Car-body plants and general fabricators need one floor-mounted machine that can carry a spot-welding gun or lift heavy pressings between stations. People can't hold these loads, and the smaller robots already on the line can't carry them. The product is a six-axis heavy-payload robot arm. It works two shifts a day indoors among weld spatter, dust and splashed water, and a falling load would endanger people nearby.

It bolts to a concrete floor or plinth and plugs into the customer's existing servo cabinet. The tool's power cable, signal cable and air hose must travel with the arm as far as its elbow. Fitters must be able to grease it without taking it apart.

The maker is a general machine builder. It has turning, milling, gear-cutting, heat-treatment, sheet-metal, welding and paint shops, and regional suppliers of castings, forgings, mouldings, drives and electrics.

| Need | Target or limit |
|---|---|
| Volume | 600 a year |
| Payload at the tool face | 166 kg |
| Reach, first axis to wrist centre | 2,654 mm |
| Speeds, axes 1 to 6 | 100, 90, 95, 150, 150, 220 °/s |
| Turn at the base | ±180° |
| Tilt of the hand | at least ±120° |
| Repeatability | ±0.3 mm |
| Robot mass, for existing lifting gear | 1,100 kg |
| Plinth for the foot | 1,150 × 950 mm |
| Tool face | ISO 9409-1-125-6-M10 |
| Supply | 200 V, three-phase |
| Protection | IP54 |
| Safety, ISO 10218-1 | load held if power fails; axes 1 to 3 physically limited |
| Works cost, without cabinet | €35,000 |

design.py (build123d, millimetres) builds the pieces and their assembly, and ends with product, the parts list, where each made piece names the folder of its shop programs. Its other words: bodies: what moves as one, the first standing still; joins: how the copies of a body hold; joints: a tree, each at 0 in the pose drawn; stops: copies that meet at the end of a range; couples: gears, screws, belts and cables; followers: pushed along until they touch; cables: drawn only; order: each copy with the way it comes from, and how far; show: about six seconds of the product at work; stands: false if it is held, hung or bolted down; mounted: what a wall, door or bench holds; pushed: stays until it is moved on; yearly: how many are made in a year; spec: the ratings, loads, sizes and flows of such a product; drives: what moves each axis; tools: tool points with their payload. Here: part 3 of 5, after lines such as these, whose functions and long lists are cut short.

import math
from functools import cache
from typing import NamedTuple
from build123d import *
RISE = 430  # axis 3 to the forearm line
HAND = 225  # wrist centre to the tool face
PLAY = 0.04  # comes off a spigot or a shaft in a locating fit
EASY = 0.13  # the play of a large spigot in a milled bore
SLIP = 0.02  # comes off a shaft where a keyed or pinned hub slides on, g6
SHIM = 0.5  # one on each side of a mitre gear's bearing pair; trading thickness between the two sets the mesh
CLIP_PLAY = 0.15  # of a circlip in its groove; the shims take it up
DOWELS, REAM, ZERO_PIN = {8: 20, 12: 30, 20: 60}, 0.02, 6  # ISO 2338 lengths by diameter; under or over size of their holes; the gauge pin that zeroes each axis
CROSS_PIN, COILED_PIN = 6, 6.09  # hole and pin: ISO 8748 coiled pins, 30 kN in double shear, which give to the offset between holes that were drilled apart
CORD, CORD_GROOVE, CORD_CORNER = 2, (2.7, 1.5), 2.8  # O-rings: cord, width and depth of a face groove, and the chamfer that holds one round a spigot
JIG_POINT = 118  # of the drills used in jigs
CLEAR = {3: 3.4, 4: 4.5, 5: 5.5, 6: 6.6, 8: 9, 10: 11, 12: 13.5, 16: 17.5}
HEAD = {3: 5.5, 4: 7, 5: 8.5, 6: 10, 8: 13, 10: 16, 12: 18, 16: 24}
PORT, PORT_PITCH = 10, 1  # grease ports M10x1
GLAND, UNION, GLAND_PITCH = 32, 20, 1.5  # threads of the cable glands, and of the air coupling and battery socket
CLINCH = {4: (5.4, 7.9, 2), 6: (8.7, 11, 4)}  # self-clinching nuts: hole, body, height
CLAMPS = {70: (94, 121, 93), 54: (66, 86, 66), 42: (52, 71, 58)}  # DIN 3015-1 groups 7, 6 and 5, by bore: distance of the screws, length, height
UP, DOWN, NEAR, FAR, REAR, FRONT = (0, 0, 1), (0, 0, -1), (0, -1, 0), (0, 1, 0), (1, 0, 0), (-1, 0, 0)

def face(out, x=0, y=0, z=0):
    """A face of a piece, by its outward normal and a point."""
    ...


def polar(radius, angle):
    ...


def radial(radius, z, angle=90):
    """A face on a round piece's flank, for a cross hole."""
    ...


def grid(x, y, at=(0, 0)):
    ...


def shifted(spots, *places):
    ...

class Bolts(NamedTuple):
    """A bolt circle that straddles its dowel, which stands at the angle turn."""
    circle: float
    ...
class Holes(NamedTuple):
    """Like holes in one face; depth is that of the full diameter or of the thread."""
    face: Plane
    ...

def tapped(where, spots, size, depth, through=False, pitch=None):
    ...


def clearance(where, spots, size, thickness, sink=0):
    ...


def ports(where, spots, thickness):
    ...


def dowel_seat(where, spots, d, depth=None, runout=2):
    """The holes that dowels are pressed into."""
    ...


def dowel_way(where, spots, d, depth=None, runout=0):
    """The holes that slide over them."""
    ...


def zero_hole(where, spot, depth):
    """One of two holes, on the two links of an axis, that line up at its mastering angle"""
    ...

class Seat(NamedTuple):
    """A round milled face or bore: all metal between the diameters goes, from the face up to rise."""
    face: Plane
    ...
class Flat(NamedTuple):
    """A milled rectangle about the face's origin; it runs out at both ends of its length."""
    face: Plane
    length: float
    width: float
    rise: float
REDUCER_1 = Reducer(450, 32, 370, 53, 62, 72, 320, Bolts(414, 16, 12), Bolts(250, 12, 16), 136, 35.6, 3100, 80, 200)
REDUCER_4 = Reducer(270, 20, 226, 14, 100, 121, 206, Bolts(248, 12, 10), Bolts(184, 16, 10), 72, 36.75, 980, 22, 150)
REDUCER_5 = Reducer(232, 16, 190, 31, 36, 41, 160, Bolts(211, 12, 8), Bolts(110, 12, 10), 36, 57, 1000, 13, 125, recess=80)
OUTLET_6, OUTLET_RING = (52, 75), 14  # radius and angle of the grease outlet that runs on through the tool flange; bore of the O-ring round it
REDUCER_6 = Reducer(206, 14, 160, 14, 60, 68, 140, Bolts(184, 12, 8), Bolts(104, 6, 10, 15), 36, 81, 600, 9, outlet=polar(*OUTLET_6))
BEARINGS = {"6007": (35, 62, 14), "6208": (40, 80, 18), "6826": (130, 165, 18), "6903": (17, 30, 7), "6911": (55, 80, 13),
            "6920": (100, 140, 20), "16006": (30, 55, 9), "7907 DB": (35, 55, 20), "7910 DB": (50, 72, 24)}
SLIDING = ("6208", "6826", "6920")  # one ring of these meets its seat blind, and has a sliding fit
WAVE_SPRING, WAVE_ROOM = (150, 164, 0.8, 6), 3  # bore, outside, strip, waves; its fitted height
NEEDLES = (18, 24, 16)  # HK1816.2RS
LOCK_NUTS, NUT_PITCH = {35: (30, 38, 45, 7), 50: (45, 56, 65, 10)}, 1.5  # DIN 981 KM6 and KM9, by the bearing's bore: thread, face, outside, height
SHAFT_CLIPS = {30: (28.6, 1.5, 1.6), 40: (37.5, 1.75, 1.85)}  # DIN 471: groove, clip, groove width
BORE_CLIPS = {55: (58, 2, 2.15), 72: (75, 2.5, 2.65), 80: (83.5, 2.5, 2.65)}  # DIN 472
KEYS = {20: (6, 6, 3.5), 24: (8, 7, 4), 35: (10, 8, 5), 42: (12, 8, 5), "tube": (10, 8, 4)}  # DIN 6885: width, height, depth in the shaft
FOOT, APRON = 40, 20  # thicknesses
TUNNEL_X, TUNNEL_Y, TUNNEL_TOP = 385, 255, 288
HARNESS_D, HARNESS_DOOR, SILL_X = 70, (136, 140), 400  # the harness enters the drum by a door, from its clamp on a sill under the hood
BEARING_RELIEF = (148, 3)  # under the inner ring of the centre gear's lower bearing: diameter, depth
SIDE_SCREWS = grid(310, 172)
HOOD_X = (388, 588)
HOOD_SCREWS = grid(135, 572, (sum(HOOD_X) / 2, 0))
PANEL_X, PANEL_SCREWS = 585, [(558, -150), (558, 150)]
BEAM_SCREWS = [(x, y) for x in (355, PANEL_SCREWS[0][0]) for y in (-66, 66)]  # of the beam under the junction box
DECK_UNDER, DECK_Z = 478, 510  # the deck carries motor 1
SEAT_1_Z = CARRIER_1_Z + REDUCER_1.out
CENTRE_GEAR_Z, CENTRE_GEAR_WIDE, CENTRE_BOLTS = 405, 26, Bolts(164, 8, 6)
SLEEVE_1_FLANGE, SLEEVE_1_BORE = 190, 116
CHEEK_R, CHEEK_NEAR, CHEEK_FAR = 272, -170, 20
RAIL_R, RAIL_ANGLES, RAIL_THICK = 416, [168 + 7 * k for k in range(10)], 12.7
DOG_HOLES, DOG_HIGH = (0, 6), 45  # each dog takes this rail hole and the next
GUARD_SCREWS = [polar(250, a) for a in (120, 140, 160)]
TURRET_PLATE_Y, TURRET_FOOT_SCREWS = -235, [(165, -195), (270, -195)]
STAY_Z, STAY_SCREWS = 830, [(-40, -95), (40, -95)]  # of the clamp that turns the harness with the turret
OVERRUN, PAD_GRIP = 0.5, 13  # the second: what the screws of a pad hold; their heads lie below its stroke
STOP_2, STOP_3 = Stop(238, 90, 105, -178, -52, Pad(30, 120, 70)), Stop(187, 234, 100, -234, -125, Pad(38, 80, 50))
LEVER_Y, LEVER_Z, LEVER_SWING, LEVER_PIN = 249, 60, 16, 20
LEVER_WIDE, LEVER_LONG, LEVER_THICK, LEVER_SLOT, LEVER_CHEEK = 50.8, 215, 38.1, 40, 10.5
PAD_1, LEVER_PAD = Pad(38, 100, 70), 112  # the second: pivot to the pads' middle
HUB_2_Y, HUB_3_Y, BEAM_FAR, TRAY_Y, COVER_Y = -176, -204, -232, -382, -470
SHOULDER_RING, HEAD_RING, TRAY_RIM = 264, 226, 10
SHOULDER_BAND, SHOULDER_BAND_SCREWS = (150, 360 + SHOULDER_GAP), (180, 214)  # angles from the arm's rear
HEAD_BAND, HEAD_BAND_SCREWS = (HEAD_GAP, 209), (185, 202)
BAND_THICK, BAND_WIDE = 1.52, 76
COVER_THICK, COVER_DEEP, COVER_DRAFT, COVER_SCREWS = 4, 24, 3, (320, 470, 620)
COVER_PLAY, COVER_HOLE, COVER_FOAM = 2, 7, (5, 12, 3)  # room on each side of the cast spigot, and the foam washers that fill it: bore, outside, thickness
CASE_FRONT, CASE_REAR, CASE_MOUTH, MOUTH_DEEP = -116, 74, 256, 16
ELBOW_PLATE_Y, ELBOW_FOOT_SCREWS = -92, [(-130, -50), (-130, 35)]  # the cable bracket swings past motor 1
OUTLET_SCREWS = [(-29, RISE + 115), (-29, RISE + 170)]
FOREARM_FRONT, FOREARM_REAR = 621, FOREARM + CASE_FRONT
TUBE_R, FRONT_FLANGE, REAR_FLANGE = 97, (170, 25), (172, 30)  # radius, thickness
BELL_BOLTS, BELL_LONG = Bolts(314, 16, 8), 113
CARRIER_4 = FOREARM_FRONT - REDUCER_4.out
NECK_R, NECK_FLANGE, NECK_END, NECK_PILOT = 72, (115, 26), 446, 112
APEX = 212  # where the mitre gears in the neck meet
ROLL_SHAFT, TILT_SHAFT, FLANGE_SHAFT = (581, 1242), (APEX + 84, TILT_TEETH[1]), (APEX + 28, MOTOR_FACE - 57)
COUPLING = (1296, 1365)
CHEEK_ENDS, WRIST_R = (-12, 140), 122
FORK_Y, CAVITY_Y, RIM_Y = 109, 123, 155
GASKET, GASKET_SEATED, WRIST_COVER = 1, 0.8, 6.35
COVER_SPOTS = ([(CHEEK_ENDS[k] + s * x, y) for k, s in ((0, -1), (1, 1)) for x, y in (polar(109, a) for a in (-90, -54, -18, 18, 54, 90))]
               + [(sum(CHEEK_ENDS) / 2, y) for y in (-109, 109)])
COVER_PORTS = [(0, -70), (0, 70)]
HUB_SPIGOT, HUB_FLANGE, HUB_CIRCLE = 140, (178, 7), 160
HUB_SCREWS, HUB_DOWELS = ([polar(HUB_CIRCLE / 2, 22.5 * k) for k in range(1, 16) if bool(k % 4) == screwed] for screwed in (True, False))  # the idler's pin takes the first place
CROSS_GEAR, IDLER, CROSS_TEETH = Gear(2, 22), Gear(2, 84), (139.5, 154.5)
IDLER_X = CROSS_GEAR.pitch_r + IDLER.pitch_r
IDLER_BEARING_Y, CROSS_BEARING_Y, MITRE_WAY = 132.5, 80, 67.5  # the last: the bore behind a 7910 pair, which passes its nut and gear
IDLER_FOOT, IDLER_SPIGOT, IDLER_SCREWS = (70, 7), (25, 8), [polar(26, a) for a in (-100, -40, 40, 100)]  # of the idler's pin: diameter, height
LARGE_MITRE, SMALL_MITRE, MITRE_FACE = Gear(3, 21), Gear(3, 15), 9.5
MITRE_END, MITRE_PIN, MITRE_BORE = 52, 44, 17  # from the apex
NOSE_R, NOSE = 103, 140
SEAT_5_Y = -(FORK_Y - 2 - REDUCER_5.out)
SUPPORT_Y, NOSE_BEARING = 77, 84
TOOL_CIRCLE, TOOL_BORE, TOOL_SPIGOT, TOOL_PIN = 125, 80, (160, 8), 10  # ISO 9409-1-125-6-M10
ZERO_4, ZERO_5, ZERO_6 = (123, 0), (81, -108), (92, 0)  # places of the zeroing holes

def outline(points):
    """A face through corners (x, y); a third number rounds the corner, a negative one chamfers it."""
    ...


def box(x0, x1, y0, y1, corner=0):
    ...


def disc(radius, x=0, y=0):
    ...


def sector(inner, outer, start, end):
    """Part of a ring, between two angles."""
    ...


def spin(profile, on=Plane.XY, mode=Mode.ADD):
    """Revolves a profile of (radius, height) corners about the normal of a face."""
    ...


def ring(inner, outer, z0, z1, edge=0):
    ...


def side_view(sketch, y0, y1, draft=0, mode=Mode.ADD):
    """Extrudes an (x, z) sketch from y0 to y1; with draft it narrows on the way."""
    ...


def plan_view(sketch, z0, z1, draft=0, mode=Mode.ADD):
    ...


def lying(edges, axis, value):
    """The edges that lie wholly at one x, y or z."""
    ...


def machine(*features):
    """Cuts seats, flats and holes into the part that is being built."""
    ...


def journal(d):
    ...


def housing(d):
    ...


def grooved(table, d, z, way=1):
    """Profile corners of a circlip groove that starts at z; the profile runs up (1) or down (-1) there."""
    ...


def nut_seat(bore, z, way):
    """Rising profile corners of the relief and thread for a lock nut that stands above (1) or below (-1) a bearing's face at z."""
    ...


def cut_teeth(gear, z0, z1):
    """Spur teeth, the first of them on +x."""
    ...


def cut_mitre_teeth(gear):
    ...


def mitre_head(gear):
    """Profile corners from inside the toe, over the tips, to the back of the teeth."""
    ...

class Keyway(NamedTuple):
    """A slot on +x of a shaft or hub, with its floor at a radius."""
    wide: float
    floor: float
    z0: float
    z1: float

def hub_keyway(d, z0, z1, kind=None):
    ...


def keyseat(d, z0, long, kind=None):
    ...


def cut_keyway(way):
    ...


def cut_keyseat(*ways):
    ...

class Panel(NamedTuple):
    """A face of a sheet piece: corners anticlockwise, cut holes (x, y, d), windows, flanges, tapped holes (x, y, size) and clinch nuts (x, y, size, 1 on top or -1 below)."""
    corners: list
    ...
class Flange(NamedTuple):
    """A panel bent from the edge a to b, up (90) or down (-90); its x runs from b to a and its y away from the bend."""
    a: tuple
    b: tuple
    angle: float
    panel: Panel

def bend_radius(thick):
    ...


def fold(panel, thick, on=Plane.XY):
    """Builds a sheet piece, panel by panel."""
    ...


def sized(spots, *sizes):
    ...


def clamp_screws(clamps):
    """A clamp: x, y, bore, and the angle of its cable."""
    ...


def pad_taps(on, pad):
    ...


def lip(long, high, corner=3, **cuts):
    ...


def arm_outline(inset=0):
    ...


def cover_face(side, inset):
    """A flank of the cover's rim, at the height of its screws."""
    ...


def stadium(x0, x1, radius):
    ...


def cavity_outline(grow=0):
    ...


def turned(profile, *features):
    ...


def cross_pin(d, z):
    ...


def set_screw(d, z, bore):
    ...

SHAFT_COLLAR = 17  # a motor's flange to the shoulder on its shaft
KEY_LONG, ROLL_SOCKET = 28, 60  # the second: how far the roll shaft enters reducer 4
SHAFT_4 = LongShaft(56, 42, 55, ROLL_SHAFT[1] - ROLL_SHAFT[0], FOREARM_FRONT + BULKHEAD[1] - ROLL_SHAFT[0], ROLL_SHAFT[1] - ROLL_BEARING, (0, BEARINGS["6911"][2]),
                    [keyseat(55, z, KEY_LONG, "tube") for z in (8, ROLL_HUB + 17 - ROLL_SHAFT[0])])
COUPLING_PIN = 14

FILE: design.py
# Coupling of motor 6: pinned to the flange shaft, slotted for the motor's key
COUPLING_LONG, COUPLING_STEP = COUPLING[1] - COUPLING[0] - 4, FLANGE_SHAFT[1] + 1 - COUPLING[0]
COUPLING_PROFILE = [(MITRE_BORE / 2, 0, -0.5), (15, 0, -0.5), (15, COUPLING_STEP - 5), (20, COUPLING_STEP - 5, -1), (20, COUPLING_LONG, -0.5), (12, COUPLING_LONG, -1), (12, COUPLING_STEP), (MITRE_BORE / 2, COUPLING_STEP)]
COUPLING_SLOT, COUPLING_HOLE = Keyway(8, 10, COUPLING_STEP - 2, COUPLING_LONG + 6), cross_pin(30, COUPLING_PIN)


def make_coupling():
    with BuildPart() as p:
        spin(COUPLING_PROFILE)
        cut_keyseat(COUPLING_SLOT)
        machine(COUPLING_HOLE)
    return p.part


# Mitre gears: the origin is the apex
def mitre_profile(gear, hub):
    head = mitre_head(gear)
    return [(MITRE_BORE / 2, head[0][1], -0.5), *head, (hub / 2, head[-1][1]), (hub / 2, MITRE_END - 3), (10.5, MITRE_END), (MITRE_BORE / 2, MITRE_END, -0.5)]


MITRE_HUB = 27
SMALL_MITRE_PROFILE, LARGE_MITRE_PROFILE = mitre_profile(SMALL_MITRE, MITRE_HUB), mitre_profile(LARGE_MITRE, MITRE_HUB)
MITRE_HOLE = cross_pin(MITRE_HUB, MITRE_PIN)
HOLLOW_BEARING, HOLLOW_END, HOLLOW_HUB = 50, 125, 43
SOCKET = TILT_SHAFT[0] - APEX
HOLLOW_MITRE_PROFILE = [(housing(30), 30, -0.5), (18.5, 30), *mitre_head(LARGE_MITRE)[1:], (mitre_head(LARGE_MITRE)[-1][0], HOLLOW_BEARING), (journal(50), HOLLOW_BEARING),
                        *nut_seat(50, HOLLOW_BEARING + 24, 1), (HOLLOW_HUB / 2, HOLLOW_END, -1), (17.5, HOLLOW_END, -0.5), (17.5, SOCKET),
                        (13, SOCKET), (13, MITRE_END + 14), (housing(30), MITRE_END + 14)]
HOLLOW_SLOT, HOLLOW_SET = Keyway(10, 15, SOCKET + 10, HOLLOW_END + 7), set_screw(HOLLOW_HUB, SOCKET + 24, 35)


def mitre(gear, profile, hole, *slots):
    with BuildPart() as p:
        spin(profile)
        cut_mitre_teeth(gear)
        cut_keyseat(*slots)
        machine(hole)
    return p.part


def make_small_mitre():
    return mitre(SMALL_MITRE, SMALL_MITRE_PROFILE, MITRE_HOLE)


def make_large_mitre():
    return mitre(LARGE_MITRE, LARGE_MITRE_PROFILE, MITRE_HOLE)


def make_hollow_mitre():
    return mitre(LARGE_MITRE, HOLLOW_MITRE_PROFILE, HOLLOW_SET, HOLLOW_SLOT)


# Shafts that carry a mitre gear: the origin is its apex
MITRE_SEAT = (MITRE_BORE - SLIP) / 2
MITRE_NOSE = [(0, 28), (MITRE_SEAT, 28, -0.5), (MITRE_SEAT, MITRE_END)]
NOSE_HOLE = cross_pin(MITRE_BORE, MITRE_PIN)
CROSS_HEAD = [(19, CROSS_TEETH[0]), (CROSS_GEAR.tip_r, CROSS_TEETH[0], -0.5), (CROSS_GEAR.tip_r, CROSS_TEETH[1], -0.5)]
CROSS_SHAFT_PROFILE = [*MITRE_NOSE, (14, MITRE_END, -0.5), (14, CROSS_BEARING_Y - 22), *nut_seat(50, CROSS_BEARING_Y, -1), (journal(50), CROSS_BEARING_Y + 24), (27, CROSS_BEARING_Y + 24),
                       (27, CROSS_BEARING_Y + 29, -0.5), (19, CROSS_BEARING_Y + 29), *CROSS_HEAD, (0, CROSS_TEETH[1])]
INPUT_6 = (NOSE - REDUCER_6.back, NOSE + 22)  # the stretch that enters reducer 6
FLANGE_INPUT_PROFILE = [*MITRE_NOSE, (14, MITRE_END, -0.5), *nut_seat(35, NOSE_BEARING, -1), (journal(35), NOSE_BEARING + 20), (20, NOSE_BEARING + 20),
                        (20, NOSE_BEARING + 25, -0.5), (10, NOSE_BEARING + 25), (10, INPUT_6[1], -1), (0, INPUT_6[1])]
FLANGE_INPUT_KEY = keyseat(20, INPUT_6[0] + 6, 22)
INPUT_5 = (FORK_Y - 37, FORK_Y - 7)  # the stretch that enters reducer 5
HUB_BEARING_Y, END_SCREW_Y = FORK_Y + 3, INPUT_5[0] + 70
HUB_BOSS_Y, HUB_BOSS_R, HUB_WAY, BOSS_BOLTS = HUB_BEARING_Y + BEARINGS["7907 DB"][2], 41, 50, Bolts(69, 6, 4)  # a 7907 pair carries the overhung pinion
TILT_INPUT_PROFILE = [(3.3, INPUT_5[0]), (10, INPUT_5[0], -1), (10, HUB_BEARING_Y - 9), *nut_seat(35, HUB_BEARING_Y, -1), (journal(35), HUB_BOSS_Y), (20, HUB_BOSS_Y), (20, HUB_BOSS_Y + 2),
                      (19, HUB_BOSS_Y + 2), *CROSS_HEAD, (5.5, CROSS_TEETH[1]), (5.5, END_SCREW_Y), (3.3, END_SCREW_Y)]
TILT_INPUT_KEY = keyseat(20, INPUT_5[0] + 4, 22)


def make_cross_shaft():
    with BuildPart() as p:
        spin(CROSS_SHAFT_PROFILE)
        cut_teeth(CROSS_GEAR, *CROSS_TEETH)
        machine(NOSE_HOLE)
    return p.part


def make_flange_input_shaft():
    with BuildPart() as p:
        spin(FLANGE_INPUT_PROFILE)
        cut_keyseat(FLANGE_INPUT_KEY)
        machine(NOSE_HOLE)
    return p.part


def make_tilt_input_shaft():
    with BuildPart() as p:
        spin(TILT_INPUT_PROFILE)
        cut_teeth(CROSS_GEAR, *CROSS_TEETH)
        cut_keyseat(TILT_INPUT_KEY)
    return p.part


# Idlers: z = 0 is the inner face of the teeth. Both tooth forces add, 2 kN rated and 5 kN at peak, on two 16006 (C0 14.7 kN together) and a pin with a screwed foot
IDLER_WIDE, IDLER_SEAT, IDLER_PAIR = CROSS_TEETH[1] - CROSS_TEETH[0], IDLER_BEARING_Y - CROSS_TEETH[0], 2 * BEARINGS["16006"][2]
IDLER_PROFILE = [(25, IDLER_SEAT - 1.5), (33, IDLER_SEAT - 1.5, -0.5), (33, 0), (IDLER.tip_r, 0, -0.5), (IDLER.tip_r, IDLER_WIDE, -0.5), (housing(55), IDLER_WIDE, -0.5),
                 *grooved(BORE_CLIPS, 55, IDLER_SEAT + IDLER_PAIR, -1), (housing(55), IDLER_SEAT), (25, IDLER_SEAT)]
IDLER_HOLES = Holes(face(UP, z=IDLER_WIDE), Bolts(112, 8, 0).spots, 25, IDLER_WIDE + 1)
PIN_COLLAR, PIN_SPIGOT = IDLER_BEARING_Y - CAVITY_Y, (IDLER_SPIGOT[0] - PLAY) / 2
IDLER_PIN_PROFILE = [(0, -IDLER_SPIGOT[1]), (PIN_SPIGOT, -IDLER_SPIGOT[1], -0.5), (PIN_SPIGOT, 0), (IDLER_FOOT[0] / 2, 0, -0.3), (IDLER_FOOT[0] / 2, IDLER_FOOT[1], -0.3), (18, IDLER_FOOT[1]),
                     (18, PIN_COLLAR), (journal(30), PIN_COLLAR), *grooved(SHAFT_CLIPS, 30, PIN_COLLAR + IDLER_PAIR), (journal(30), CROSS_TEETH[1] - CAVITY_Y, -0.5), (0, CROSS_TEETH[1] - CAVITY_Y)]
IDLER_PIN_HOLES = clearance(face(UP, z=IDLER_FOOT[1]), IDLER_SCREWS, 6, IDLER_FOOT[1], 3.5)
IDLER_PIN_FLAT = Flat(face(FRONT, HUB_FLANGE[0] / 2 + 1 - IDLER_X, 0, PIN_COLLAR / 2), 80, 30, 20)  # clears the hub's flange


def make_idler():
    with BuildPart() as p:
        spin(IDLER_PROFILE)
        cut_teeth(IDLER, 0, IDLER_WIDE)
        machine(IDLER_HOLES)
    return p.part


def make_idler_pin():
    return turned(IDLER_PIN_PROFILE, IDLER_PIN_FLAT, IDLER_PIN_HOLES)


# Tilt hub and trunnion: z is measured from the wrist centre
HUB_TOP, HUB_FACE = CAVITY_Y + HUB_FLANGE[1], FORK_Y - 2
HUB_RIM = [((HUB_SPIGOT - EASY) / 2, HUB_FACE, -1), ((HUB_SPIGOT - EASY) / 2, CAVITY_Y), (HUB_FLANGE[0] / 2, CAVITY_Y, -0.5), (HUB_FLANGE[0] / 2, HUB_TOP, -0.5)]
HUB_PILOT = ((REDUCER_5.recess - PLAY) / 2, 4)  # centres reducer 5: radius, height
TILT_HUB_PROFILE = [(HUB_WAY / 2, HUB_FACE - HUB_PILOT[1]), (HUB_PILOT[0], HUB_FACE - HUB_PILOT[1], -0.5), (HUB_PILOT[0], HUB_FACE), *HUB_RIM, (HUB_BOSS_R, HUB_TOP), (HUB_BOSS_R, HUB_BOSS_Y, -0.5),
                    (housing(55), HUB_BOSS_Y, -0.5), (housing(55), HUB_BEARING_Y), (HUB_WAY / 2, HUB_BEARING_Y)]
TRUNNION_R = (BEARINGS["6920"][0] - PLAY) / 2  # it slides into its bearing
TRUNNION_PROFILE = [(MITRE_WAY / 2, SUPPORT_Y - 3), (TRUNNION_R, SUPPORT_Y - 3, -1), (TRUNNION_R, HUB_FACE), *HUB_RIM, (housing(72), HUB_TOP, -0.5),
                    *grooved(BORE_CLIPS, 72, CROSS_BEARING_Y + 24 + SHIM - CLIP_PLAY, -1), (housing(72), CROSS_BEARING_Y - SHIM), (MITRE_WAY / 2, CROSS_BEARING_Y - SHIM)]
HUB_HOLES = clearance(face(UP, z=HUB_TOP), HUB_SCREWS, 8, HUB_FLANGE[1])
HUB_DOWEL_WAYS, HUB_CARRIER_DOWEL = dowel_way(HUB_HOLES.face, HUB_DOWELS, 8, HUB_FLANGE[1]), dowel_seat(face(DOWN, z=HUB_FACE), *REDUCER_5.carrier_bolts.dowel, runout=0)
HUB_SINK, HUB_BOSS_TAPS = 8, tapped(face(UP, z=HUB_BOSS_Y), BOSS_BOLTS.spots, 4, 9)
HUB_CARRIER_HOLES = clearance(face(UP, z=HUB_TOP), REDUCER_5.carrier_bolts.spots, 10, HUB_TOP - HUB_FACE, HUB_SINK)


def make_tilt_hub():
    return turned(TILT_HUB_PROFILE, HUB_HOLES, HUB_CARRIER_HOLES, HUB_DOWEL_WAYS, HUB_BOSS_TAPS, HUB_CARRIER_DOWEL)


def make_trunnion():
    return turned(TRUNNION_PROFILE, HUB_HOLES)


# Roll housing: the bell over reducer 4. z = 0 lies on the forearm, +z points forward.
BELL_FLANGE, BELL_SEAL = 24, 230
ROLL_HOUSING_PROFILE = [(REDUCER_4.flange / 2, 0, -1), (FRONT_FLANGE[0], 0, -1), (FRONT_FLANGE[0], BELL_FLANGE, 4), (148, BELL_FLANGE, 3), (147, 50, 80), (131, BELL_LONG - 14), (131, BELL_LONG, 3),
                        (BELL_SEAL / 2, BELL_LONG, -1), (BELL_SEAL / 2, BELL_LONG - 12), (REDUCER_4.spigot / 2 + 8, BELL_LONG - 22), (REDUCER_4.flange / 2, 48)]
BELL_TAPS = tapped(face(DOWN), BELL_BOLTS.spots, 8, BELL_FLANGE, True)
BELL_PORT = ports(radial(148, 35, 0), [(0, 0)], 14)  # lets the old grease out of reducer 4
BELL_HOLES = [BELL_TAPS, BELL_PORT, dowel_way(face(DOWN), *BELL_BOLTS.dowel), zero_hole(face(UP, z=BELL_LONG), ZERO_4, 8)]


def make_roll_housing():
    return turned(ROLL_HOUSING_PROFILE, *BELL_HOLES)


# Wrist adapter: joins reducer 4 to the neck; its snout carries the hollow mitre. z = 0 is the neck's end, +z points back.
ADAPTER_THICK, ADAPTER_R, ADAPTER_STEP = CARRIER_4 - NECK_END, 129, 22
ADAPTER_ROOM = [(70, ADAPTER_THICK), (68, 14), (32, 4)]  # its cored hollow
SNOUT_SEAT, SNOUT_R, RETAINER_BOLTS = APEX + HOLLOW_BEARING - NECK_END, 48, Bolts(84, 6, 4)

WRIST_ADAPTER_PROFILE = [(housing(72), SNOUT_SEAT - SHIM, -0.5), (SNOUT_R, SNOUT_SEAT - SHIM, -1), (SNOUT_R, -23), ((NECK_PILOT - EASY) / 2, -18), ((NECK_PILOT - EASY) / 2, 0), (119, 0, 3), (119, ADAPTER_STEP),
                         (ADAPTER_R, ADAPTER_STEP, 2), (ADAPTER_R, ADAPTER_THICK + 5, -1), (REDUCER_4.carrier / 2, ADAPTER_THICK + 5, -0.5), (REDUCER_4.carrier / 2, ADAPTER_THICK), *ADAPTER_ROOM,
                         (32, SNOUT_SEAT + 40), (MITRE_WAY / 2, SNOUT_SEAT + 40), (MITRE_WAY / 2, SNOUT_SEAT + 24 + SHIM), (housing(72), SNOUT_SEAT + 24 + SHIM)]
ADAPTER_HOLES = clearance(face(DOWN), REDUCER_4.carrier_bolts.spots, 10, ADAPTER_THICK)
ADAPTER_DOWELS = [dowel_seat(where, *REDUCER_4.carrier_bolts.dowel, runout=0) for where in (face(DOWN), face(UP, z=ADAPTER_THICK))]
SNOUT_TAPS = tapped(face(DOWN, z=SNOUT_SEAT - SHIM), RETAINER_BOLTS.spots, 4, 11)
ADAPTER_CUTS = [ADAPTER_HOLES, *ADAPTER_DOWELS, SNOUT_TAPS, zero_hole(face(UP, z=ADAPTER_THICK + 5), ZERO_4, ADAPTER_THICK + 6 - ADAPTER_STEP)]


def make_wrist_adapter():
    return turned(WRIST_ADAPTER_PROFILE, *ADAPTER_CUTS)


# Nose ring: guards reducer 6; the heads of the case screws show in its waist. z = 0 lies on the case flange.
RING_FOOT, RING_LONG = 5, REDUCER_6.out - REDUCER_6.thick - 5
NOSE_RING_PROFILE = [(REDUCER_6.spigot / 2, 0, -0.5), (NOSE_R, 0, -0.5), (NOSE_R, RING_FOOT), (90, RING_FOOT), (90, 19), (NOSE_R, 19, -0.5), (NOSE_R, RING_LONG, -1), (REDUCER_6.spigot / 2, RING_LONG, -0.5)]
NOSE_RING_HOLES = clearance(face(UP, z=RING_LONG), REDUCER_6.case_bolts.spots, 8, RING_LONG, RING_LONG - RING_FOOT)
NOSE_RING_PINS = [dowel_way(face(DOWN), *REDUCER_6.case_bolts.dowel, RING_FOOT)._replace(point=JIG_POINT), zero_hole(NOSE_RING_HOLES.face, ZERO_6, 10)]


def make_nose_ring():
    return turned(NOSE_RING_PROFILE, NOSE_RING_HOLES, *NOSE_RING_PINS)


# Tool flange, ISO 9409-1-125-6-M10: z = 0 lies on the carrier of reducer 6.
TOOL_THICK, TOOL_SINK = HAND - NOSE - REDUCER_6.out, 10.5
TOOL_RIM = TOOL_THICK - TOOL_SPIGOT[1]
TOOL_FLANGE_PROFILE = [(TOOL_BORE / 2, 0, -0.5), (REDUCER_6.carrier / 2, 0), (REDUCER_6.carrier / 2, -3, -0.5), (NOSE_R, -3, -0.5), (NOSE_R, TOOL_RIM, -1),
                       (TOOL_SPIGOT[0] / 2, TOOL_RIM), (TOOL_SPIGOT[0] / 2, TOOL_THICK, -0.5), (TOOL_BORE / 2, TOOL_THICK, -1)]
TOOL_FACE = face(UP, z=TOOL_THICK)
TOOL_FLANGE_HOLES = [clearance(TOOL_FACE, REDUCER_6.carrier_bolts.spots, 10, TOOL_THICK, TOOL_SINK), tapped(TOOL_FACE, [polar(TOOL_CIRCLE / 2, 60 * k) for k in range(6)], 10, TOOL_THICK + 3, True),
                     Holes(TOOL_FACE, [polar(TOOL_CIRCLE / 2, 90)], TOOL_PIN, TOOL_THICK + 4, reamed=True), zero_hole(face(UP, z=TOOL_RIM), ZERO_6, TOOL_RIM + 4)]
TOOL_DOWEL = dowel_seat(face(DOWN), [(x, -y) for x, y in REDUCER_6.carrier_bolts.dowel[0]], 8, runout=0)
# The way out for the old grease of axis 6: in from the rim, where a set screw closes it, and down to the carrier's outlet
TOOL_OUTLET = [tapped(radial(NOSE_R, 4, OUTLET_6[1]), [(0, 0)], 6, 10)._replace(runout=NOSE_R - OUTLET_6[0] - 11),
               Holes(face(DOWN), [(REDUCER_6.outlet[0], -REDUCER_6.outlet[1])], 5, 4)]


def make_tool_flange():
    return turned(TOOL_FLANGE_PROFILE, *TOOL_FLANGE_HOLES, TOOL_DOWEL, *TOOL_OUTLET)


# Stop lever of axis 1: the origin is its pivot. After a crash at speed it is renewed with its pads
LEVER_EYE = Holes(face(UP, z=LEVER_THICK), [(0, 0)], LEVER_PIN + 0.03, LEVER_THICK + 1, reamed=True)
LEVER_FLANKS = [Pos(s * LEVER_WIDE / 2, LEVER_PAD, LEVER_THICK / 2) * Rot(0, s * 90, 0) for s in (-1, 1)]
LEVER_TAPS = [pad_taps(flank, PAD_1) for flank in LEVER_FLANKS]


def make_stop_lever():
    return block(box(-LEVER_WIDE / 2, LEVER_WIDE / 2, -LEVER_WIDE / 2, LEVER_LONG), LEVER_THICK, LEVER_EYE, *LEVER_TAPS)


def pad_holes(pad):
    return clearance(face(UP, z=pad.thick), pad.screws, 6, pad.thick, pad.thick - PAD_GRIP)


def buffer(pad):
    return block(box(-pad.wide / 2, pad.wide / 2, -pad.long / 2, pad.long / 2), pad.thick, pad_holes(pad))


def make_stop_pad():
    return buffer(PAD_1)


def make_shoulder_pad():
    return buffer(STOP_2.pad)


def make_elbow_pad():
    return buffer(STOP_3.pad)


# Dog on the rail of axis 1: a known angle at which the switch checks the encoder. It marks no zone and is no limit. z = 0 lies on the rail, +z points down, +x outward.
DOG_PITCH = 2 * RAIL_R * math.sin(math.radians(RAIL_ANGLES[1] - RAIL_ANGLES[0]) / 2)
DOG_SIZE = (38.1, 76.2)
DOG_CLEARANCE = clearance(face(UP, z=DOG_HIGH), [(0, -DOG_PITCH / 2), (0, DOG_PITCH / 2)], 10, DOG_HIGH)
DOG_STRIKER_TAP = tapped(face(REAR, DOG_SIZE[0] / 2, 0, DOG_HIGH / 2), [(0, 0)], 8, 18)


def make_dog():
    with BuildPart() as p:
        Box(*DOG_SIZE, DOG_HIGH, align=(Align.CENTER, Align.CENTER, Align.MIN))
        machine(DOG_CLEARANCE, DOG_STRIKER_TAP)
    return p.part


# ================================================================ arm cover
def cover_body(inset, beyond=0):
    """The outside of the formed cover, or its inside."""
    with BuildPart() as p:
        side_view(arm_outline(inset - beyond * math.tan(math.radians(COVER_DRAFT))), COVER_Y + COVER_DEEP + beyond, COVER_Y + inset, COVER_DRAFT)
        fillet(lying(p.edges(), "y", COVER_Y + inset), 9 - inset)
    return p.part


COVER_HOLES = [Holes(cover_face(side, 0), [(z, 0) for z in COVER_SCREWS], COVER_HOLE, COVER_THICK + 1) for side in (-1, 1)]


def make_arm_cover():
    with BuildPart() as p:
        add(cover_body(0))
        add(cover_body(COVER_THICK, 1), mode=Mode.SUBTRACT)
        machine(*COVER_HOLES)
    return p.part


# ================================================================ sheet pieces
THIN, SHEET, PLATE = 1.9, 3.04, 9.53


def folded(panel, thick):
    with BuildPart() as p:
        fold(panel, thick)
    return p.part


def setback(thick):
    return thick + bend_radius(thick)


RATING_SIZE, RATING_THICK = (146, 80), 0.91
RATING_SCREWS = grid(RATING_SIZE[0] - 12, RATING_SIZE[1] - 12)
SIDE_PLATE = Panel(box(-173, 173, -103, 103, 8), sized(SIDE_SCREWS, CLEAR[8]), taps=sized(RATING_SCREWS, 3))
RATING_PLATE = Panel(box(-RATING_SIZE[0] / 2, RATING_SIZE[0] / 2, -RATING_SIZE[1] / 2, RATING_SIZE[1] / 2, 3), sized(RATING_SCREWS, CLEAR[3]))


def make_side_plate():
    return folded(SIDE_PLATE, SHEET)


def make_rating_plate():
    return folded(RATING_PLATE, RATING_THICK)


def hat(long, wide, high, foot, foot_holes, **top):
    """A hat section along x, by its outer width and height; z = 0 is the underside of its top."""
    y = wide / 2 - setback(SHEET)
    leg = lambda holes: Panel(box(0, long, 0, high - 2 * setback(SHEET)), flanges=[Flange((long, high - 2 * setback(SHEET)), (0, high - 2 * setback(SHEET)), 90, lip(long, foot, 6, holes=holes))])
    across = lambda s: [(long / 2 - s * x, abs(at) - wide / 2 - bend_radius(SHEET), d) for x, at, d in foot_holes if at * s < 0]
    return Panel(box(-long / 2, long / 2, -y, y), flanges=[Flange((-s * long / 2, -s * y), (s * long / 2, -s * y), -90, leg(across(s))) for s in (-1, 1)], **top)


# Connector hood and panel, at the base's rear.
HOOD_MIDDLE = sum(HOOD_X) / 2
BEAM_X, BEAM_WIDE, BEAM_HIGH = (338, 990), 90, 40  # the beam that carries the junction box
BEAM_MIDDLE = sum(BEAM_X) / 2
HOOD = hat(HOOD_X[1] - HOOD_X[0], 2 * TUNNEL_Y, TUNNEL_TOP - APRON, 48, [(x - HOOD_MIDDLE, y, CLEAR[8]) for x, y in HOOD_SCREWS],
           holes=[(x - HOOD_MIDDLE, y, CLEAR[6]) for x, y in BEAM_SCREWS[2:]])
# The panel is drawn from behind: x is the base's y, y is the height.
PANEL_Y, PANEL_Z = TUNNEL_Y - 9, (APRON + setback(SHEET), TUNNEL_TOP - SHEET - setback(SHEET))
CONNECTORS, CONNECTOR_SCREWS = [(-40, 130), (35, 130)], grid(32, 130)  # size 24B panel housings, upright
PANEL_GLANDS, AIR_AT, BATTERY_SOCKET = [(-120, 215), (-195, 170)], (-120, 95), (85, 95)
BOARD_AT, BOARD_SIZE, BOARD_THICK, STANDOFF = (160, 190), (100, 70), 1.6, 12
BOARD_SCREWS = grid(BOARD_SIZE[0] - 10, BOARD_SIZE[1] - 10)
BATTERY_AT, BATTERY_SCREWS = (160, 95), [(-42, 0), (42, 0)]
EARTH_AT = (-120, 155)
PANEL_REACH = PANEL_X - setback(SHEET) - PANEL_SCREWS[0][0]
PANEL = Panel(box(-PANEL_Y, PANEL_Y, *PANEL_Z), sized(PANEL_GLANDS, GLAND + 0.5) + sized(shifted(BOARD_SCREWS, BOARD_AT), 4.2) + sized([AIR_AT, BATTERY_SOCKET], UNION + 0.5),
              [box(x - 18, x + 18, z - 56, z + 56, 2) for x, z in CONNECTORS],
              [Flange((-PANEL_Y, PANEL_Z[0]), (PANEL_Y, PANEL_Z[0]), -90, lip(2 * PANEL_Y, 35, holes=[(PANEL_Y + y, PANEL_REACH, CLEAR[8]) for _, y in PANEL_SCREWS])),
               Flange((PANEL_Y, PANEL_Z[1]), (-PANEL_Y, PANEL_Z[1]), -90, lip(2 * PANEL_Y, 35, nuts=[(PANEL_Y + y, PANEL_REACH, 6, -1) for _, y in BEAM_SCREWS[2:]]))],
              nuts=sized(shifted(CONNECTOR_SCREWS, *CONNECTORS) + shifted(BATTERY_SCREWS, BATTERY_AT), 4, -1) + sized([EARTH_AT], 6, 1))


def make_connector_hood():
    return folded(HOOD, SHEET)


def make_connector_panel():
    return folded(PANEL, SHEET)


# Junction box for the tool's power and signal cables; the plant's cables enter by the two glands in its rear. No fluid passes through it.
BOX_X, BOX_Y, BOX_HIGH, BOX_Z = (735, 1125), 165, 138, TUNNEL_TOP + BEAM_HIGH
BOX_MIDDLE, BOX_HALF = sum(BOX_X) / 2, (BOX_X[1] - BOX_X[0]) / 2
BOX_SCREWS, TERMINAL_SCREWS, BOX_EARTH = grid(190, 44, (-55, 0)), [(0, -110), (0, 110)], (100, 110)
BOX_GLANDS, BOX_INLETS, LID_SCREWS, LID_DROP = [(-105, 75), (-50, 95)], [(-132, 70), (-75, 70)], (-90, 90), 12
BOX_BEAM = hat(BEAM_X[1] - BEAM_X[0], BEAM_WIDE, BEAM_HIGH, 28, [(x - BEAM_MIDDLE, y, CLEAR[6]) for x, y in BEAM_SCREWS], nuts=[(BOX_MIDDLE + x - BEAM_MIDDLE, y, 6, -1) for x, y in BOX_SCREWS])


def tray(half_x, half_y, high, angle, ends, **floor):
    """Four sides bent from a floor; they butt at the corners, which are filled with seam sealer. ends: the cuts in the side at +x and at -x."""
    x, y, up = half_x - setback(THIN), half_y - setback(THIN), high - setback(THIN)
    corners = box(-x, x, -y, y)
    sides = [({}, bend_radius(THIN) - 0.2), (ends[0], setback(THIN)), ({}, bend_radius(THIN) - 0.2), (ends[1], setback(THIN))]
    return Panel(corners, flanges=[Flange(a[:2], b[:2], angle, Panel(box(-ear, math.dist(a, b) + ear, 0, up), **cuts)) for a, b, (cuts, ear) in zip(corners, corners[1:] + corners[:1], sides)], **floor)


LID_PLAY = 1  # on each side, for the scatter of the bends and two coats of powder
LID_WASHER = (4, 10, 1.5)  # of rubber; it fills that play at each screw and seals its hole: bore, outside, thickness
BOX_END, LID_GAP, LID_SEAL = BOX_Y - setback(THIN), THIN + LID_PLAY, (10, 3.5)
BOX_NUTS = [(BOX_END + y, BOX_HIGH - LID_DROP - setback(THIN), 4, 1) for y in LID_SCREWS]
JUNCTION_BOX = tray(BOX_HALF, BOX_Y, BOX_HIGH - bend_radius(THIN), 90,
                    [dict(nuts=BOX_NUTS, holes=[(BOX_END + s * y, z - setback(THIN), GLAND + 0.5) for y, z in spots]) for s, spots in ((-1, BOX_INLETS), (1, BOX_GLANDS))],
                    holes=sized(BOX_SCREWS, CLEAR[6]), nuts=sized(TERMINAL_SCREWS, 4, -1) + sized([BOX_EARTH], 6, -1))
BOX_LID = tray(BOX_HALF + LID_GAP, BOX_Y + LID_GAP, 22, -90, [dict(holes=[(BOX_END + LID_GAP + y, LID_DROP - bend_radius(THIN), CLEAR[4]) for y in LID_SCREWS])] * 2)


def make_box_beam():
    return folded(BOX_BEAM, SHEET)


def make_junction_box():
    return folded(JUNCTION_BOX, THIN)


def make_box_lid():
    return folded(BOX_LID, THIN)


# Cable brackets, drawn from the near side in their link's x and z.
TURRET_CLAMPS = [(185, 690, 54, 0), (185, 590, 54, 0), (355, 788, 42, 90)]
TURRET_FOOT = (135, 300, DECK_Z + setback(PLATE))
TURRET_BRACKET = Panel([(TURRET_FOOT[0], TURRET_FOOT[2]), (TURRET_FOOT[1], TURRET_FOOT[2]), (TURRET_FOOT[1], 545, 5), (480, 555, 12), (480, 812, 10), (318, 812, 8), (318, 764, 8), (400, 764, 8), (400, 700, 8),
                        (240, 745, 10), (TURRET_FOOT[0], 745, 10)], windows=[box(290, 420, 568, 688, 25)], taps=sized(clamp_screws(TURRET_CLAMPS), 6),
                       flanges=[Flange((TURRET_FOOT[0], TURRET_FOOT[2]), TURRET_FOOT[1:], -90,
                                       lip(TURRET_FOOT[1] - TURRET_FOOT[0], 48, 8, holes=[(TURRET_FOOT[1] - x, y - TURRET_PLATE_Y - bend_radius(PLATE), CLEAR[10]) for x, y in TURRET_FOOT_SCREWS]))])
ELBOW_CLAMPS = [(470, 462, 54, 0), (560, 355, 54, 0), (430, 590, 42, 0), (730, 575, 42, 0)]
TAIL_BOX_AT, TAIL_BOX_SCREWS, TAIL_BOX_HIGH = (736, 364), [(0, -26), (0, 26)], 42  # the grey box at the tail, for the joints of lines that the user adds
ELBOW_FOOT = (CASE_REAR + setback(PLATE), RISE - 75, RISE + 60)
ELBOW_BRACKET = Panel([ELBOW_FOOT[:2], (420, ELBOW_FOOT[1], 30), (520, 300, 15), (745, 300, 30), (765, 612, 12), (449, 612, 6), (449, 660, 6), (395, 660, 6),
                       (395, ELBOW_FOOT[2], 15), ELBOW_FOOT[::2]],
                      windows=[box(615, 725, 335, 510, 30), box(405, 439, 630, 650, 3)], taps=sized(clamp_screws(ELBOW_CLAMPS) + shifted(TAIL_BOX_SCREWS, TAIL_BOX_AT), 6),
                      flanges=[Flange(ELBOW_FOOT[::2], ELBOW_FOOT[:2], 90, lip(ELBOW_FOOT[2] - ELBOW_FOOT[1], 41, 8,
                                      holes=[(RISE + z - ELBOW_FOOT[1], ELBOW_PLATE_Y - setback(PLATE) - y, CLEAR[8]) for y, z in ELBOW_FOOT_SCREWS]))])
STAY_Y, STAY_HALF, STAY_FOOT = -CLAMPS[HARNESS_D][2] / 2, 62, DECK_Z + setback(PLATE)
HARNESS_STAY = Panel([(-STAY_HALF, STAY_FOOT), (STAY_HALF, STAY_FOOT), (STAY_HALF, STAY_Z + 20, 8), (-STAY_HALF, STAY_Z + 20, 8)], taps=sized(clamp_screws([(0, STAY_Z, HARNESS_D, 90)]), 6),
                     flanges=[Flange((-STAY_HALF, STAY_FOOT), (STAY_HALF, STAY_FOOT), 90,
                                     lip(2 * STAY_HALF, 42, 8, holes=[(STAY_HALF - x, STAY_Y - setback(PLATE) - y, CLEAR[8]) for x, y in STAY_SCREWS]))])
MANIFOLD_AT, MANIFOLD_SCREWS = (130, RISE + 148), [(-38, 0), (38, 0)]
OUTLET_PLATE = Panel(box(-48, 190, RISE + 100, RISE + 192, 8), sized(OUTLET_SCREWS, CLEAR[8]), taps=sized(shifted(MANIFOLD_SCREWS, MANIFOLD_AT), 6))


def make_turret_bracket():
    return folded(TURRET_BRACKET, PLATE)


def make_harness_stay():
    return folded(HARNESS_STAY, PLATE)


def make_elbow_bracket():
    return folded(ELBOW_BRACKET, PLATE)


def make_outlet_plate():
    return folded(OUTLET_PLATE, PLATE)


def pierced(sketch, thick, holes):
    with BuildPart() as p:
        plan_view(sketch - [disc(d / 2, x, y) for x, y, d in holes], 0, thick)
    return p.part


def make_bearing_retainer():
    """Clamps the outer rings of the hollow mitre's bearings in the adapter's snout"""
    return pierced(disc(SNOUT_R), SHEET, [(0, 0, MITRE_WAY), *sized(RETAINER_BOLTS.spots, CLEAR[4])])


def make_pinion_retainer():
    """Clamps the outer rings of the tilt input shaft's bearings in the hub; it passes over the pinion"""
    return pierced(disc(HUB_BOSS_R), SHEET, [(0, 0, HUB_WAY), *sized(BOSS_BOLTS.spots, CLEAR[4])])


def make_dog_rail():
    return pierced(sector(RAIL_R - 22, RAIL_R + 22, RAIL_ANGLES[0] - 3, RAIL_ANGLES[-1] + 3), RAIL_THICK, sized([polar(RAIL_R, a) for a in RAIL_ANGLES], CLEAR[10] + 2))


GUARD_THICK = 6.35


def make_shoulder_guard():
    return pierced(sector(232, CHEEK_R + 12, 116, 166), GUARD_THICK, sized(GUARD_SCREWS, CLEAR[6]))


WRIST_COVER_R = WRIST_R - 1.5
WRIST_COVER_HOLES = [*sized(COVER_SPOTS, CLEAR[6]), (*ZERO_5, ZERO_PIN + 2)]  # the last passes the gauge pin, outside the greased room
WRIST_COVER_PORTS = ports(face(UP, z=WRIST_COVER), COVER_PORTS, WRIST_COVER)


def make_wrist_cover():
    with BuildPart() as p:
        add(pierced(stadium(*CHEEK_ENDS, WRIST_COVER_R), WRIST_COVER, WRIST_COVER_HOLES))
        machine(WRIST_COVER_PORTS)
    return p.part


def make_wrist_gasket():
    return pierced(stadium(*CHEEK_ENDS, WRIST_COVER_R) - cavity_outline(2), GASKET, WRIST_COVER_HOLES)


def band(radius, span, screws):
    """A rolled strip that closes the cable tray; its axis is z."""
    with BuildPart() as p:
        plan_view(sector(radius, radius + BAND_THICK, *span), 1, 1 + BAND_WIDE)
        machine(*(clearance(radial(radius + BAND_THICK, BAND_WIDE / 2 - 6, a), [(0, 0)], 6, BAND_THICK) for a in screws))
    return p.part


def make_shoulder_band():
    return band(SHOULDER_RING, SHOULDER_BAND, SHOULDER_BAND_SCREWS)


def make_head_band():
    return band(HEAD_RING, HEAD_BAND, HEAD_BAND_SCREWS)


def make_battery_board():
    """Backs up the six encoders"""
    return pierced(outline(box(-BOARD_SIZE[0] / 2, BOARD_SIZE[0] / 2, -BOARD_SIZE[1] / 2, BOARD_SIZE[1] / 2)), BOARD_THICK, sized(BOARD_SCREWS, 3.2))


# ================================================================ bought units
class Plug(NamedTuple):
    """A round motor connector and its angle plug."""
    pitch: float
    socket: float
    body: float
    high: float
    tail: float
    tail_long: float
    tail_z: float
    amps: float
    grams: float


PLUG_SIZES, ENCODER_PLUG = {23: Plug(1, 14, 28, 46, 20, 45, 32, 30, 130), 40: Plug(1.5, 20, 46, 70, 32, 70, 48, 70, 480), 58: Plug(2, 24, 68, 96, 44, 90, 66, 150, 1100)}, 23
SLEEVE_LONG, SLEEVE_SEAT = 180, 80  # input gears of reducers 2 and 3: length, and place of the end screw's head


def cord_groove(where, bore):
    return Seat(where, bore + CORD + CORD_GROOVE[0], CORD_GROOVE[1], bore + CORD - CORD_GROOVE[0])


def hexagon(across):
    return outline([polar(across / math.sqrt(3), 60 * k) for k in range(6)])


def reducer_case(r):
    spigot, flange, inside = (r.spigot - PLAY) / 2, (r.flange - PLAY) / 2, r.sleeve / 2 + 0.05
    back = [(spigot - 8, -r.back, -1), (spigot - 8, -16), (spigot, -16, -1)] if r.back > 16 else [(spigot, -r.back, -1)]
    recess = [(r.carrier / 2 + 0.03, r.nose), (r.carrier / 2 + 0.03, r.floor - 0.1), (inside + 4, r.floor - 0.1), (inside + 4, r.floor - 4.1), (inside, r.floor - 4.1)]
    return turned([(inside, -r.back), *back, (spigot, 0), (flange, 0, -0.5), (flange, r.thick, -0.5), (spigot, r.thick), (spigot, r.nose, -1), *recess],
                  cord_groove(face(DOWN, z=CORD_GROOVE[1]), r.spigot + 3), case_holes(r), dowel_way(face(DOWN), *r.case_bolts.dowel, r.thick))


def case_holes(r):
    return clearance(face(UP, z=r.thick), r.case_bolts.spots, r.case_bolts.size, r.thick)


def carrier_taps(r):
    return tapped(face(UP, z=r.out), r.carrier_bolts.spots, r.carrier_bolts.size, 2 * r.carrier_bolts.size + 2)


def carrier_port(r):
    return ports(face(UP, z=r.out), [r.outlet], r.out - r.floor)


def reducer_carrier(r):
    inside, rim, top = (r.sleeve / 2 + 0.05) * (r is not REDUCER_6), (r.carrier - PLAY) / 2, face(UP, z=r.out)
    _, outside, wide = BEARINGS["6826"]
    optional = ((r.ring, cord_groove(top.offset(-CORD_GROOVE[1]), r.ring)), (r.outlet, carrier_port(r)), (r.recess, Seat(top.offset(-HUB_PILOT[1] - 1), r.recess, HUB_PILOT[1] + 1, fit=True)),
                (r is REDUCER_1, Seat(top.offset(-wide), outside, wide, fit=True)), (r is REDUCER_1, Seat(top.offset(-wide - 1), BEARING_RELIEF[0], 1)),
                (r is REDUCER_6, cord_groove(face(UP, *r.outlet, z=r.out - CORD_GROOVE[1]), OUTLET_RING)))
    return turned([(inside, r.floor), (rim, r.floor), (rim, r.out, -1), (inside, r.out)], carrier_taps(r), dowel_way(top, *r.carrier_bolts.dowel), *(cut for wanted, cut in optional if wanted))


def collared(r, start, bore):
    """The outside of an input gear whose collar runs between case and carrier."""
    return [(r.sleeve / 2, start), (r.sleeve / 2, r.floor - 4.05), (r.sleeve / 2 + 4, r.floor - 4.05), (r.sleeve / 2 + 4, r.floor - 0.05), (bore / 2, r.floor - 0.05)]


def sleeve(profile, keyway, *holes):
    with BuildPart() as p:
        spin(profile)
        cut_keyway(keyway)
        machine(*holes)
    return p.part


SLEEVE_1_TOP = SEAT_1_Z - CENTRE_GEAR_Z - 3
SLEEVE_1_TAPS = tapped(face(DOWN, z=SLEEVE_1_TOP), CENTRE_BOLTS.spots, 6, 12, True)
SLEEVE_5_FLOOR = INPUT_5[0] + SEAT_5_Y
SLEEVE_5_TAP = tapped(face(UP, z=SLEEVE_5_FLOOR), [(0, 0)], 6, 13)


def reducer_1_input():
    inside, outside, flange = SLEEVE_1_BORE / 2, REDUCER_1.sleeve / 2, (SLEEVE_1_FLANGE - PLAY) / 2
    seat, shoulder = (BEARINGS["6826"][0] - PLAY) / 2, REDUCER_1.out - BEARINGS["6826"][2]
    return turned([(inside, SLEEVE_1_TOP), (flange, SLEEVE_1_TOP, -0.5), (flange, SLEEVE_1_TOP + 12), (outside, SLEEVE_1_TOP + 12), (outside, shoulder),
                   (seat, shoulder), (seat, REDUCER_1.out, -1), (inside, REDUCER_1.out)], SLEEVE_1_TAPS)


def main_input(r, m):
    """The input gear of reducer 2 or 3; z = 0 bears on the collar of the motor's shaft."""
    bore, floor = m.shaft / 2, m.reach - SHAFT_COLLAR + 1
    return sleeve([(bore, 0, -1), *ring(22, r.sleeve, 0, SLEEVE_LONG)[1:], (11, SLEEVE_SEAT), (CLEAR[12] / 2, SLEEVE_SEAT), (CLEAR[12] / 2, floor), (bore, floor)], hub_keyway(m.shaft, 0, floor))


def reducer_4_input():
    mouth, floor = FOREARM_FRONT - ROLL_SHAFT[0] - ROLL_SOCKET, FOREARM_FRONT - ROLL_SHAFT[0] + 1
    return sleeve([(SHAFT_4.d / 2, mouth), *collared(REDUCER_4, mouth, 44), (22, floor), (SHAFT_4.d / 2, floor)], hub_keyway(SHAFT_4.d, mouth, floor, "tube"))


def reducer_5_input():
    top = INPUT_5[1] + SEAT_5_Y
    return sleeve([*ring(0, REDUCER_5.sleeve, -12, top)[:3], (10, top, -0.5), (10, SLEEVE_5_FLOOR), (0, SLEEVE_5_FLOOR)], hub_keyway(20, SLEEVE_5_FLOOR, top), SLEEVE_5_TAP)


def reducer_6_input():
    floor = INPUT_6[1] - NOSE + 1
    return sleeve([(10, -REDUCER_6.back, -0.5), *collared(REDUCER_6, -REDUCER_6.back, 0), (0, floor), (10, floor)], hub_keyway(20, -REDUCER_6.back, floor))


def motor_holes(m):
    return clearance(face(DOWN, z=-m.thick), m.bolts.spots, m.bolts.size, m.thick)


def end_tap(m):
    return tapped(face(UP, z=m.reach), [(0, 0)], m.end_screw, 26)


def power_socket(m):
    return face(DOWN, m.socket, 0, -m.stator - m.brake)


def encoder_socket(m):
    return face(DOWN, z=-m.stator - m.brake - m.encoder)


def rotor_profile(m, gap=0):
    collar, core, tail = m.shaft / 2 + 5 + gap, m.frame * 0.28 + gap, m.shaft * 0.4 + gap
    return [(collar, SHAFT_COLLAR), (collar, gap - 30), (core, gap - 30), (core, 20 - m.stator - gap), (tail, 20 - m.stator - gap), (tail, -m.stator - m.brake - 10 - gap),
            (0, -m.stator - m.brake - 10 - gap)]


def motor_stator(m):
    half = m.frame / 2
    eight = lambda r: outline(box(-r, r, -r, r, -0.6 * r))
    with BuildPart() as p:
        plan_view(outline(box(-half, half, -half, half, -half / 9)), -m.thick, 0)
        plan_view(eight(half - 2), -m.stator, -m.thick)
        plan_view(eight(half) - eight(half - 3.5), -m.stator + 22, -m.thick - 22, mode=Mode.SUBTRACT)
        spin(ring(0, m.pilot - PLAY, -1, 4, -0.5))
        spin([(0, SHAFT_COLLAR), *rotor_profile(m, 0.05)], mode=Mode.SUBTRACT)
        machine(cord_groove(face(UP, z=-CORD_GROOVE[1]), round(m.pilot) + 4), motor_holes(m))
    return p.part


def motor_rotor(m):
    wide, high, deep = KEYS[m.shaft]
    with BuildPart() as p:
        spin([(0, m.reach), (m.shaft / 2, m.reach, -1), (m.shaft / 2, SHAFT_COLLAR), *rotor_profile(m)])
        extrude(face(REAR, m.shaft / 2 - deep) * outline(box(-wide / 2, wide / 2, SHAFT_COLLAR + 5, m.reach - 5, wide / 2)), high, dir=REAR)
        machine(end_tap(m))
    return p.part


def motor_end(m, body, socket, plug):
    with BuildPart() as p:
        add(body)
        spin(ring(0, plug, 0, PLUG_SIZES[plug].socket), socket)
        spin([(0, SHAFT_COLLAR), *rotor_profile(m, 0.05)], mode=Mode.SUBTRACT)
    return p.part


def motor_brake(m):
    """A square housing with its terminal box; the corners are notched for the driver of the flange screws."""
    half, notch = m.frame / 2 - 2, m.bolts.spots[0][0] - HEAD[m.bolts.size] / 2 - 1
    corners = [Rot(0, 0, 90 * k) * outline(box(notch, m.frame, notch, m.frame, m.bolts.size / 2)) for k in range(4)]
    with BuildPart() as p:
        plan_view(outline(box(-half, half, -half, half)) - corners + outline(box(0, m.socket + m.plug / 2 + 4, -0.3 * m.frame, 0.3 * m.frame, 4)), -m.stator, -m.stator - m.brake)
    return motor_end(m, p.part, power_socket(m), m.plug)


def motor_encoder(m):
    top = -m.stator - m.brake
    return motor_end(m, turned([(0, top - m.encoder), (m.cap / 2 - 2, top - m.encoder, 5), (m.cap / 2, top), (0, top)]), encoder_socket(m), ENCODER_PLUG)


def motor_plug(size):
    s = PLUG_SIZES[size]
    with BuildPart() as p:
        spin([(size / 2, 2), (s.body / 2, 2, -1), (s.body / 2, s.socket + 6), (s.body / 2 - 1.5, s.socket + 6), (s.body / 2 - 1.5, s.high, 4), (0, s.high), (0, s.socket), (size / 2, s.socket)])
        spin(ring(0, s.tail, 0, s.tail_long, -1), face(REAR, z=s.tail_z))
    return p.part


def bearing_ring(name, part):
    bore, outside, wide = BEARINGS[name]
    race, ball = round(bore + 0.32 * (outside - bore), 1) / 2, (outside - bore) / 8
    track = lambda gap: [(race + gap, 0), *[(race + gap + r * ball, wide / 2 + z * ball) for r, z in ((0, -1), (1, -0.5), (1, 0.5), (0, 1))] * (name in SLIDING), (race + gap, wide)]
    return turned(track(0.25) + [(outside / 2, wide, -0.3), (outside / 2, 0, -0.3)] if part == "outer" else track(0) + [(bore / 2, wide), (bore / 2, 0)])


def circlip(table, d):
    groove, thick, _ = table[d]
    other = d + (2 + d / 9) * (1 if groove < d else -1)
    with BuildPart() as p:
        plan_view(sector(min(groove, other) / 2, max(groove, other) / 2, 12, 348), 0, thick)
    return p.part


SHIM_BORES = {72: 67, 55: 50}


def shim(d):
    return turned(ring(SHIM_BORES[d], d - 0.2, 0, SHIM))


def wave_spring():
    """It is 5 high when free; it stands on z = 0, and its crests reach a little into the seat that they press on."""
    bore, outside, strip, waves = WAVE_SPRING
    crest = WAVE_ROOM + 0.3 - strip
    stations = [(0, 0), (0.1, 0), (0.4, crest), (0.6, crest), (0.9, 0), (1, 0)]
    wave = Solid.make_loft([(Rot(0, 0, 360 * share / waves) * Plane.XZ.location * outline(box(bore / 2 - 2, outside / 2 + 3, z, z + strip))).wire() for share, z in stations], ruled=True)
    with BuildPart() as p:
        add([Rot(0, 0, 360 * k / waves) * wave for k in range(waves)])
        spin(ring(bore, outside, -1, 2 * WAVE_ROOM), mode=Mode.INTERSECT)
    return p.part


def needle_bearing():
    return turned(ring(NEEDLES[0] + PLAY, NEEDLES[1], 0, NEEDLES[2], -0.2))


def lock_nut(bore):
    """z = 0 bears on the bearing's inner ring."""
    d, seat, outside, high = LOCK_NUTS[bore]
    with BuildPart() as p:
        spin([(d / 2, 0), (seat / 2, 0), (outside / 2, (outside - seat) / 2 * math.tan(math.radians(30))), (outside / 2, high, -0.5), (d / 2, high)])
        with PolarLocations(outside / 2, 4):
            Box(5, 6, 3 * high, mode=Mode.SUBTRACT)
    return p.part


def clinch_nut(size):
    hole, body, high = CLINCH[size]
    return turned([(size / 2, -0.9), (hole / 2, -0.9), (hole / 2, 0), (body / 2, 0), (body / 2, high), (size / 2, high)])


def lip_seal(shaft, bore, wide):
    lip, rim = shaft / 2 - 0.25, bore / 2
    return turned([(lip + 1.5, wide), (lip + 1.5, 4), (lip, 2.5), (lip + 1, 1), (lip + 3.5, 1), (lip + 3.5, wide - 2.5), (rim - 2.5, wide - 2.5), (rim - 2.5, 0), (rim, 0, -0.5), (rim, wide, -0.3)])


def sealing_cap(bore):
    rim = bore / 2 + 0.5
    return turned([(0, -2), (rim - 2.5, -2), (rim - 2.5, -8), (rim, -8, -0.5), (rim, 0), (0, 0)])


def o_ring(bore):
    return Solid.make_torus((bore + CORD) / 2, CORD / 2)


def key(d, long):
    """DIN 6885 A; it lies along z, with its back on x = 0."""
    wide, high, _ = KEYS[d]
    with BuildPart() as p:
        extrude(face(REAR) * outline(box(-wide / 2, wide / 2, 0, long, wide / 2)), high, dir=REAR)
    return p.part


END_WASHERS = {12: (44, 5), 8: (32, 4)}  # outside, thickness


def end_washer(size):
    return turned(ring(CLEAR[size], END_WASHERS[size][0], 0, END_WASHERS[size][1], -0.3))


DOMES = {"ISO7380": {4: (7.6, 2.2), 5: (9.5, 2.75), 6: (10.5, 3.3), 8: (14, 4.4)}, "ISO7045": {3: (5.6, 2.4), 4: (8, 3.1)}}  # head: diameter, height
HEX_KEY = {3: 2, 4: 2.5, 5: 3, 6: 4, 8: 5, 10: 8, 12: 10, 16: 14}


def screw(standard, d, long):
    tip = min(0.6, 0.12 * d)
    across, high = DOMES[standard][d] if standard in DOMES else (HEAD[d], d)
    head = [(across / 2, 0.3 * high), (0.42 * across, 0.65 * high), (0.27 * across, high)] if standard in DOMES else [(across / 2, high, -0.08 * d)]
    with BuildPart() as p:
        spin([(0, -long), (d / 2, -long, -tip), (d / 2, 0), (across / 2, 0), *head, (0, high)])
        plan_view(hexagon(HEX_KEY[d] + (standard == "ISO4762" and d < 10)), 0.45 * high, high, mode=Mode.SUBTRACT)
    return p.part


def grub_screw(long):
    with BuildPart() as p:
        spin([(0, -long), (3, -long, -0.6), (3, 0), (0, 0)])
        plan_view(hexagon(3), -3, 0, mode=Mode.SUBTRACT)
    return p.part


def dowel(d, long):
    return turned(ring(0, d, 0, long, -0.6))


def coiled_pin(long):
    return turned(ring(CROSS_PIN / 2, COILED_PIN, 0, long, -0.5))


def washer(bore, outside, thick):
    return turned(ring(bore, outside, 0, thick))


def standoff():
    return turned(ring(3, 4.2, 0, STANDOFF))

def fitting(d, long, across, high, top, bore=0):
    """A threaded stem below z = 0, a hexagon, and a round top of (radius, height) corners."""
    with BuildPart() as p:
        spin([(bore / 2, -long), (d / 2, -long, -0.5), (d / 2, 1), *top, (bore / 2, top[-1][1])])
        plan_view(hexagon(across) - disc(d / 2 - 1), 0, high)
    return p.part


PORT_STEM, GLAND_STEM, GLAND_HIGH, EYE_STEM, BREATHER_STEM, BATTERY_PLUG_LONG, FITTING_HIGH = 6, 13, 34, 20.5, 12, 44, 22


def grease_nipple():
    return fitting(PORT, PORT_STEM, 11, 4, [(PORT / 2, 4), (2.4, 6), (2.4, 8), (3.25, 9.5, 1), (2, 12)])


def grease_plug():
    with BuildPart() as p:
        spin([(0, -PORT_STEM), (PORT / 2, -PORT_STEM, -0.5), (PORT / 2, 0), (7, 0), (7, 3, -0.5), (0, 3)])
        plan_view(hexagon(5), -2, 3, mode=Mode.SUBTRACT)
    return p.part


def hose_fitting():
    return fitting(PORT, PORT_STEM, 14, 8, [(PORT / 2, 8), (7, 8), (7, FITTING_HIGH, -1)], 7)


def gland():
    return fitting(GLAND, GLAND_STEM, 40, 8, [(GLAND / 2, 8), (20, 8), (20, GLAND_HIGH, 5)], 25)
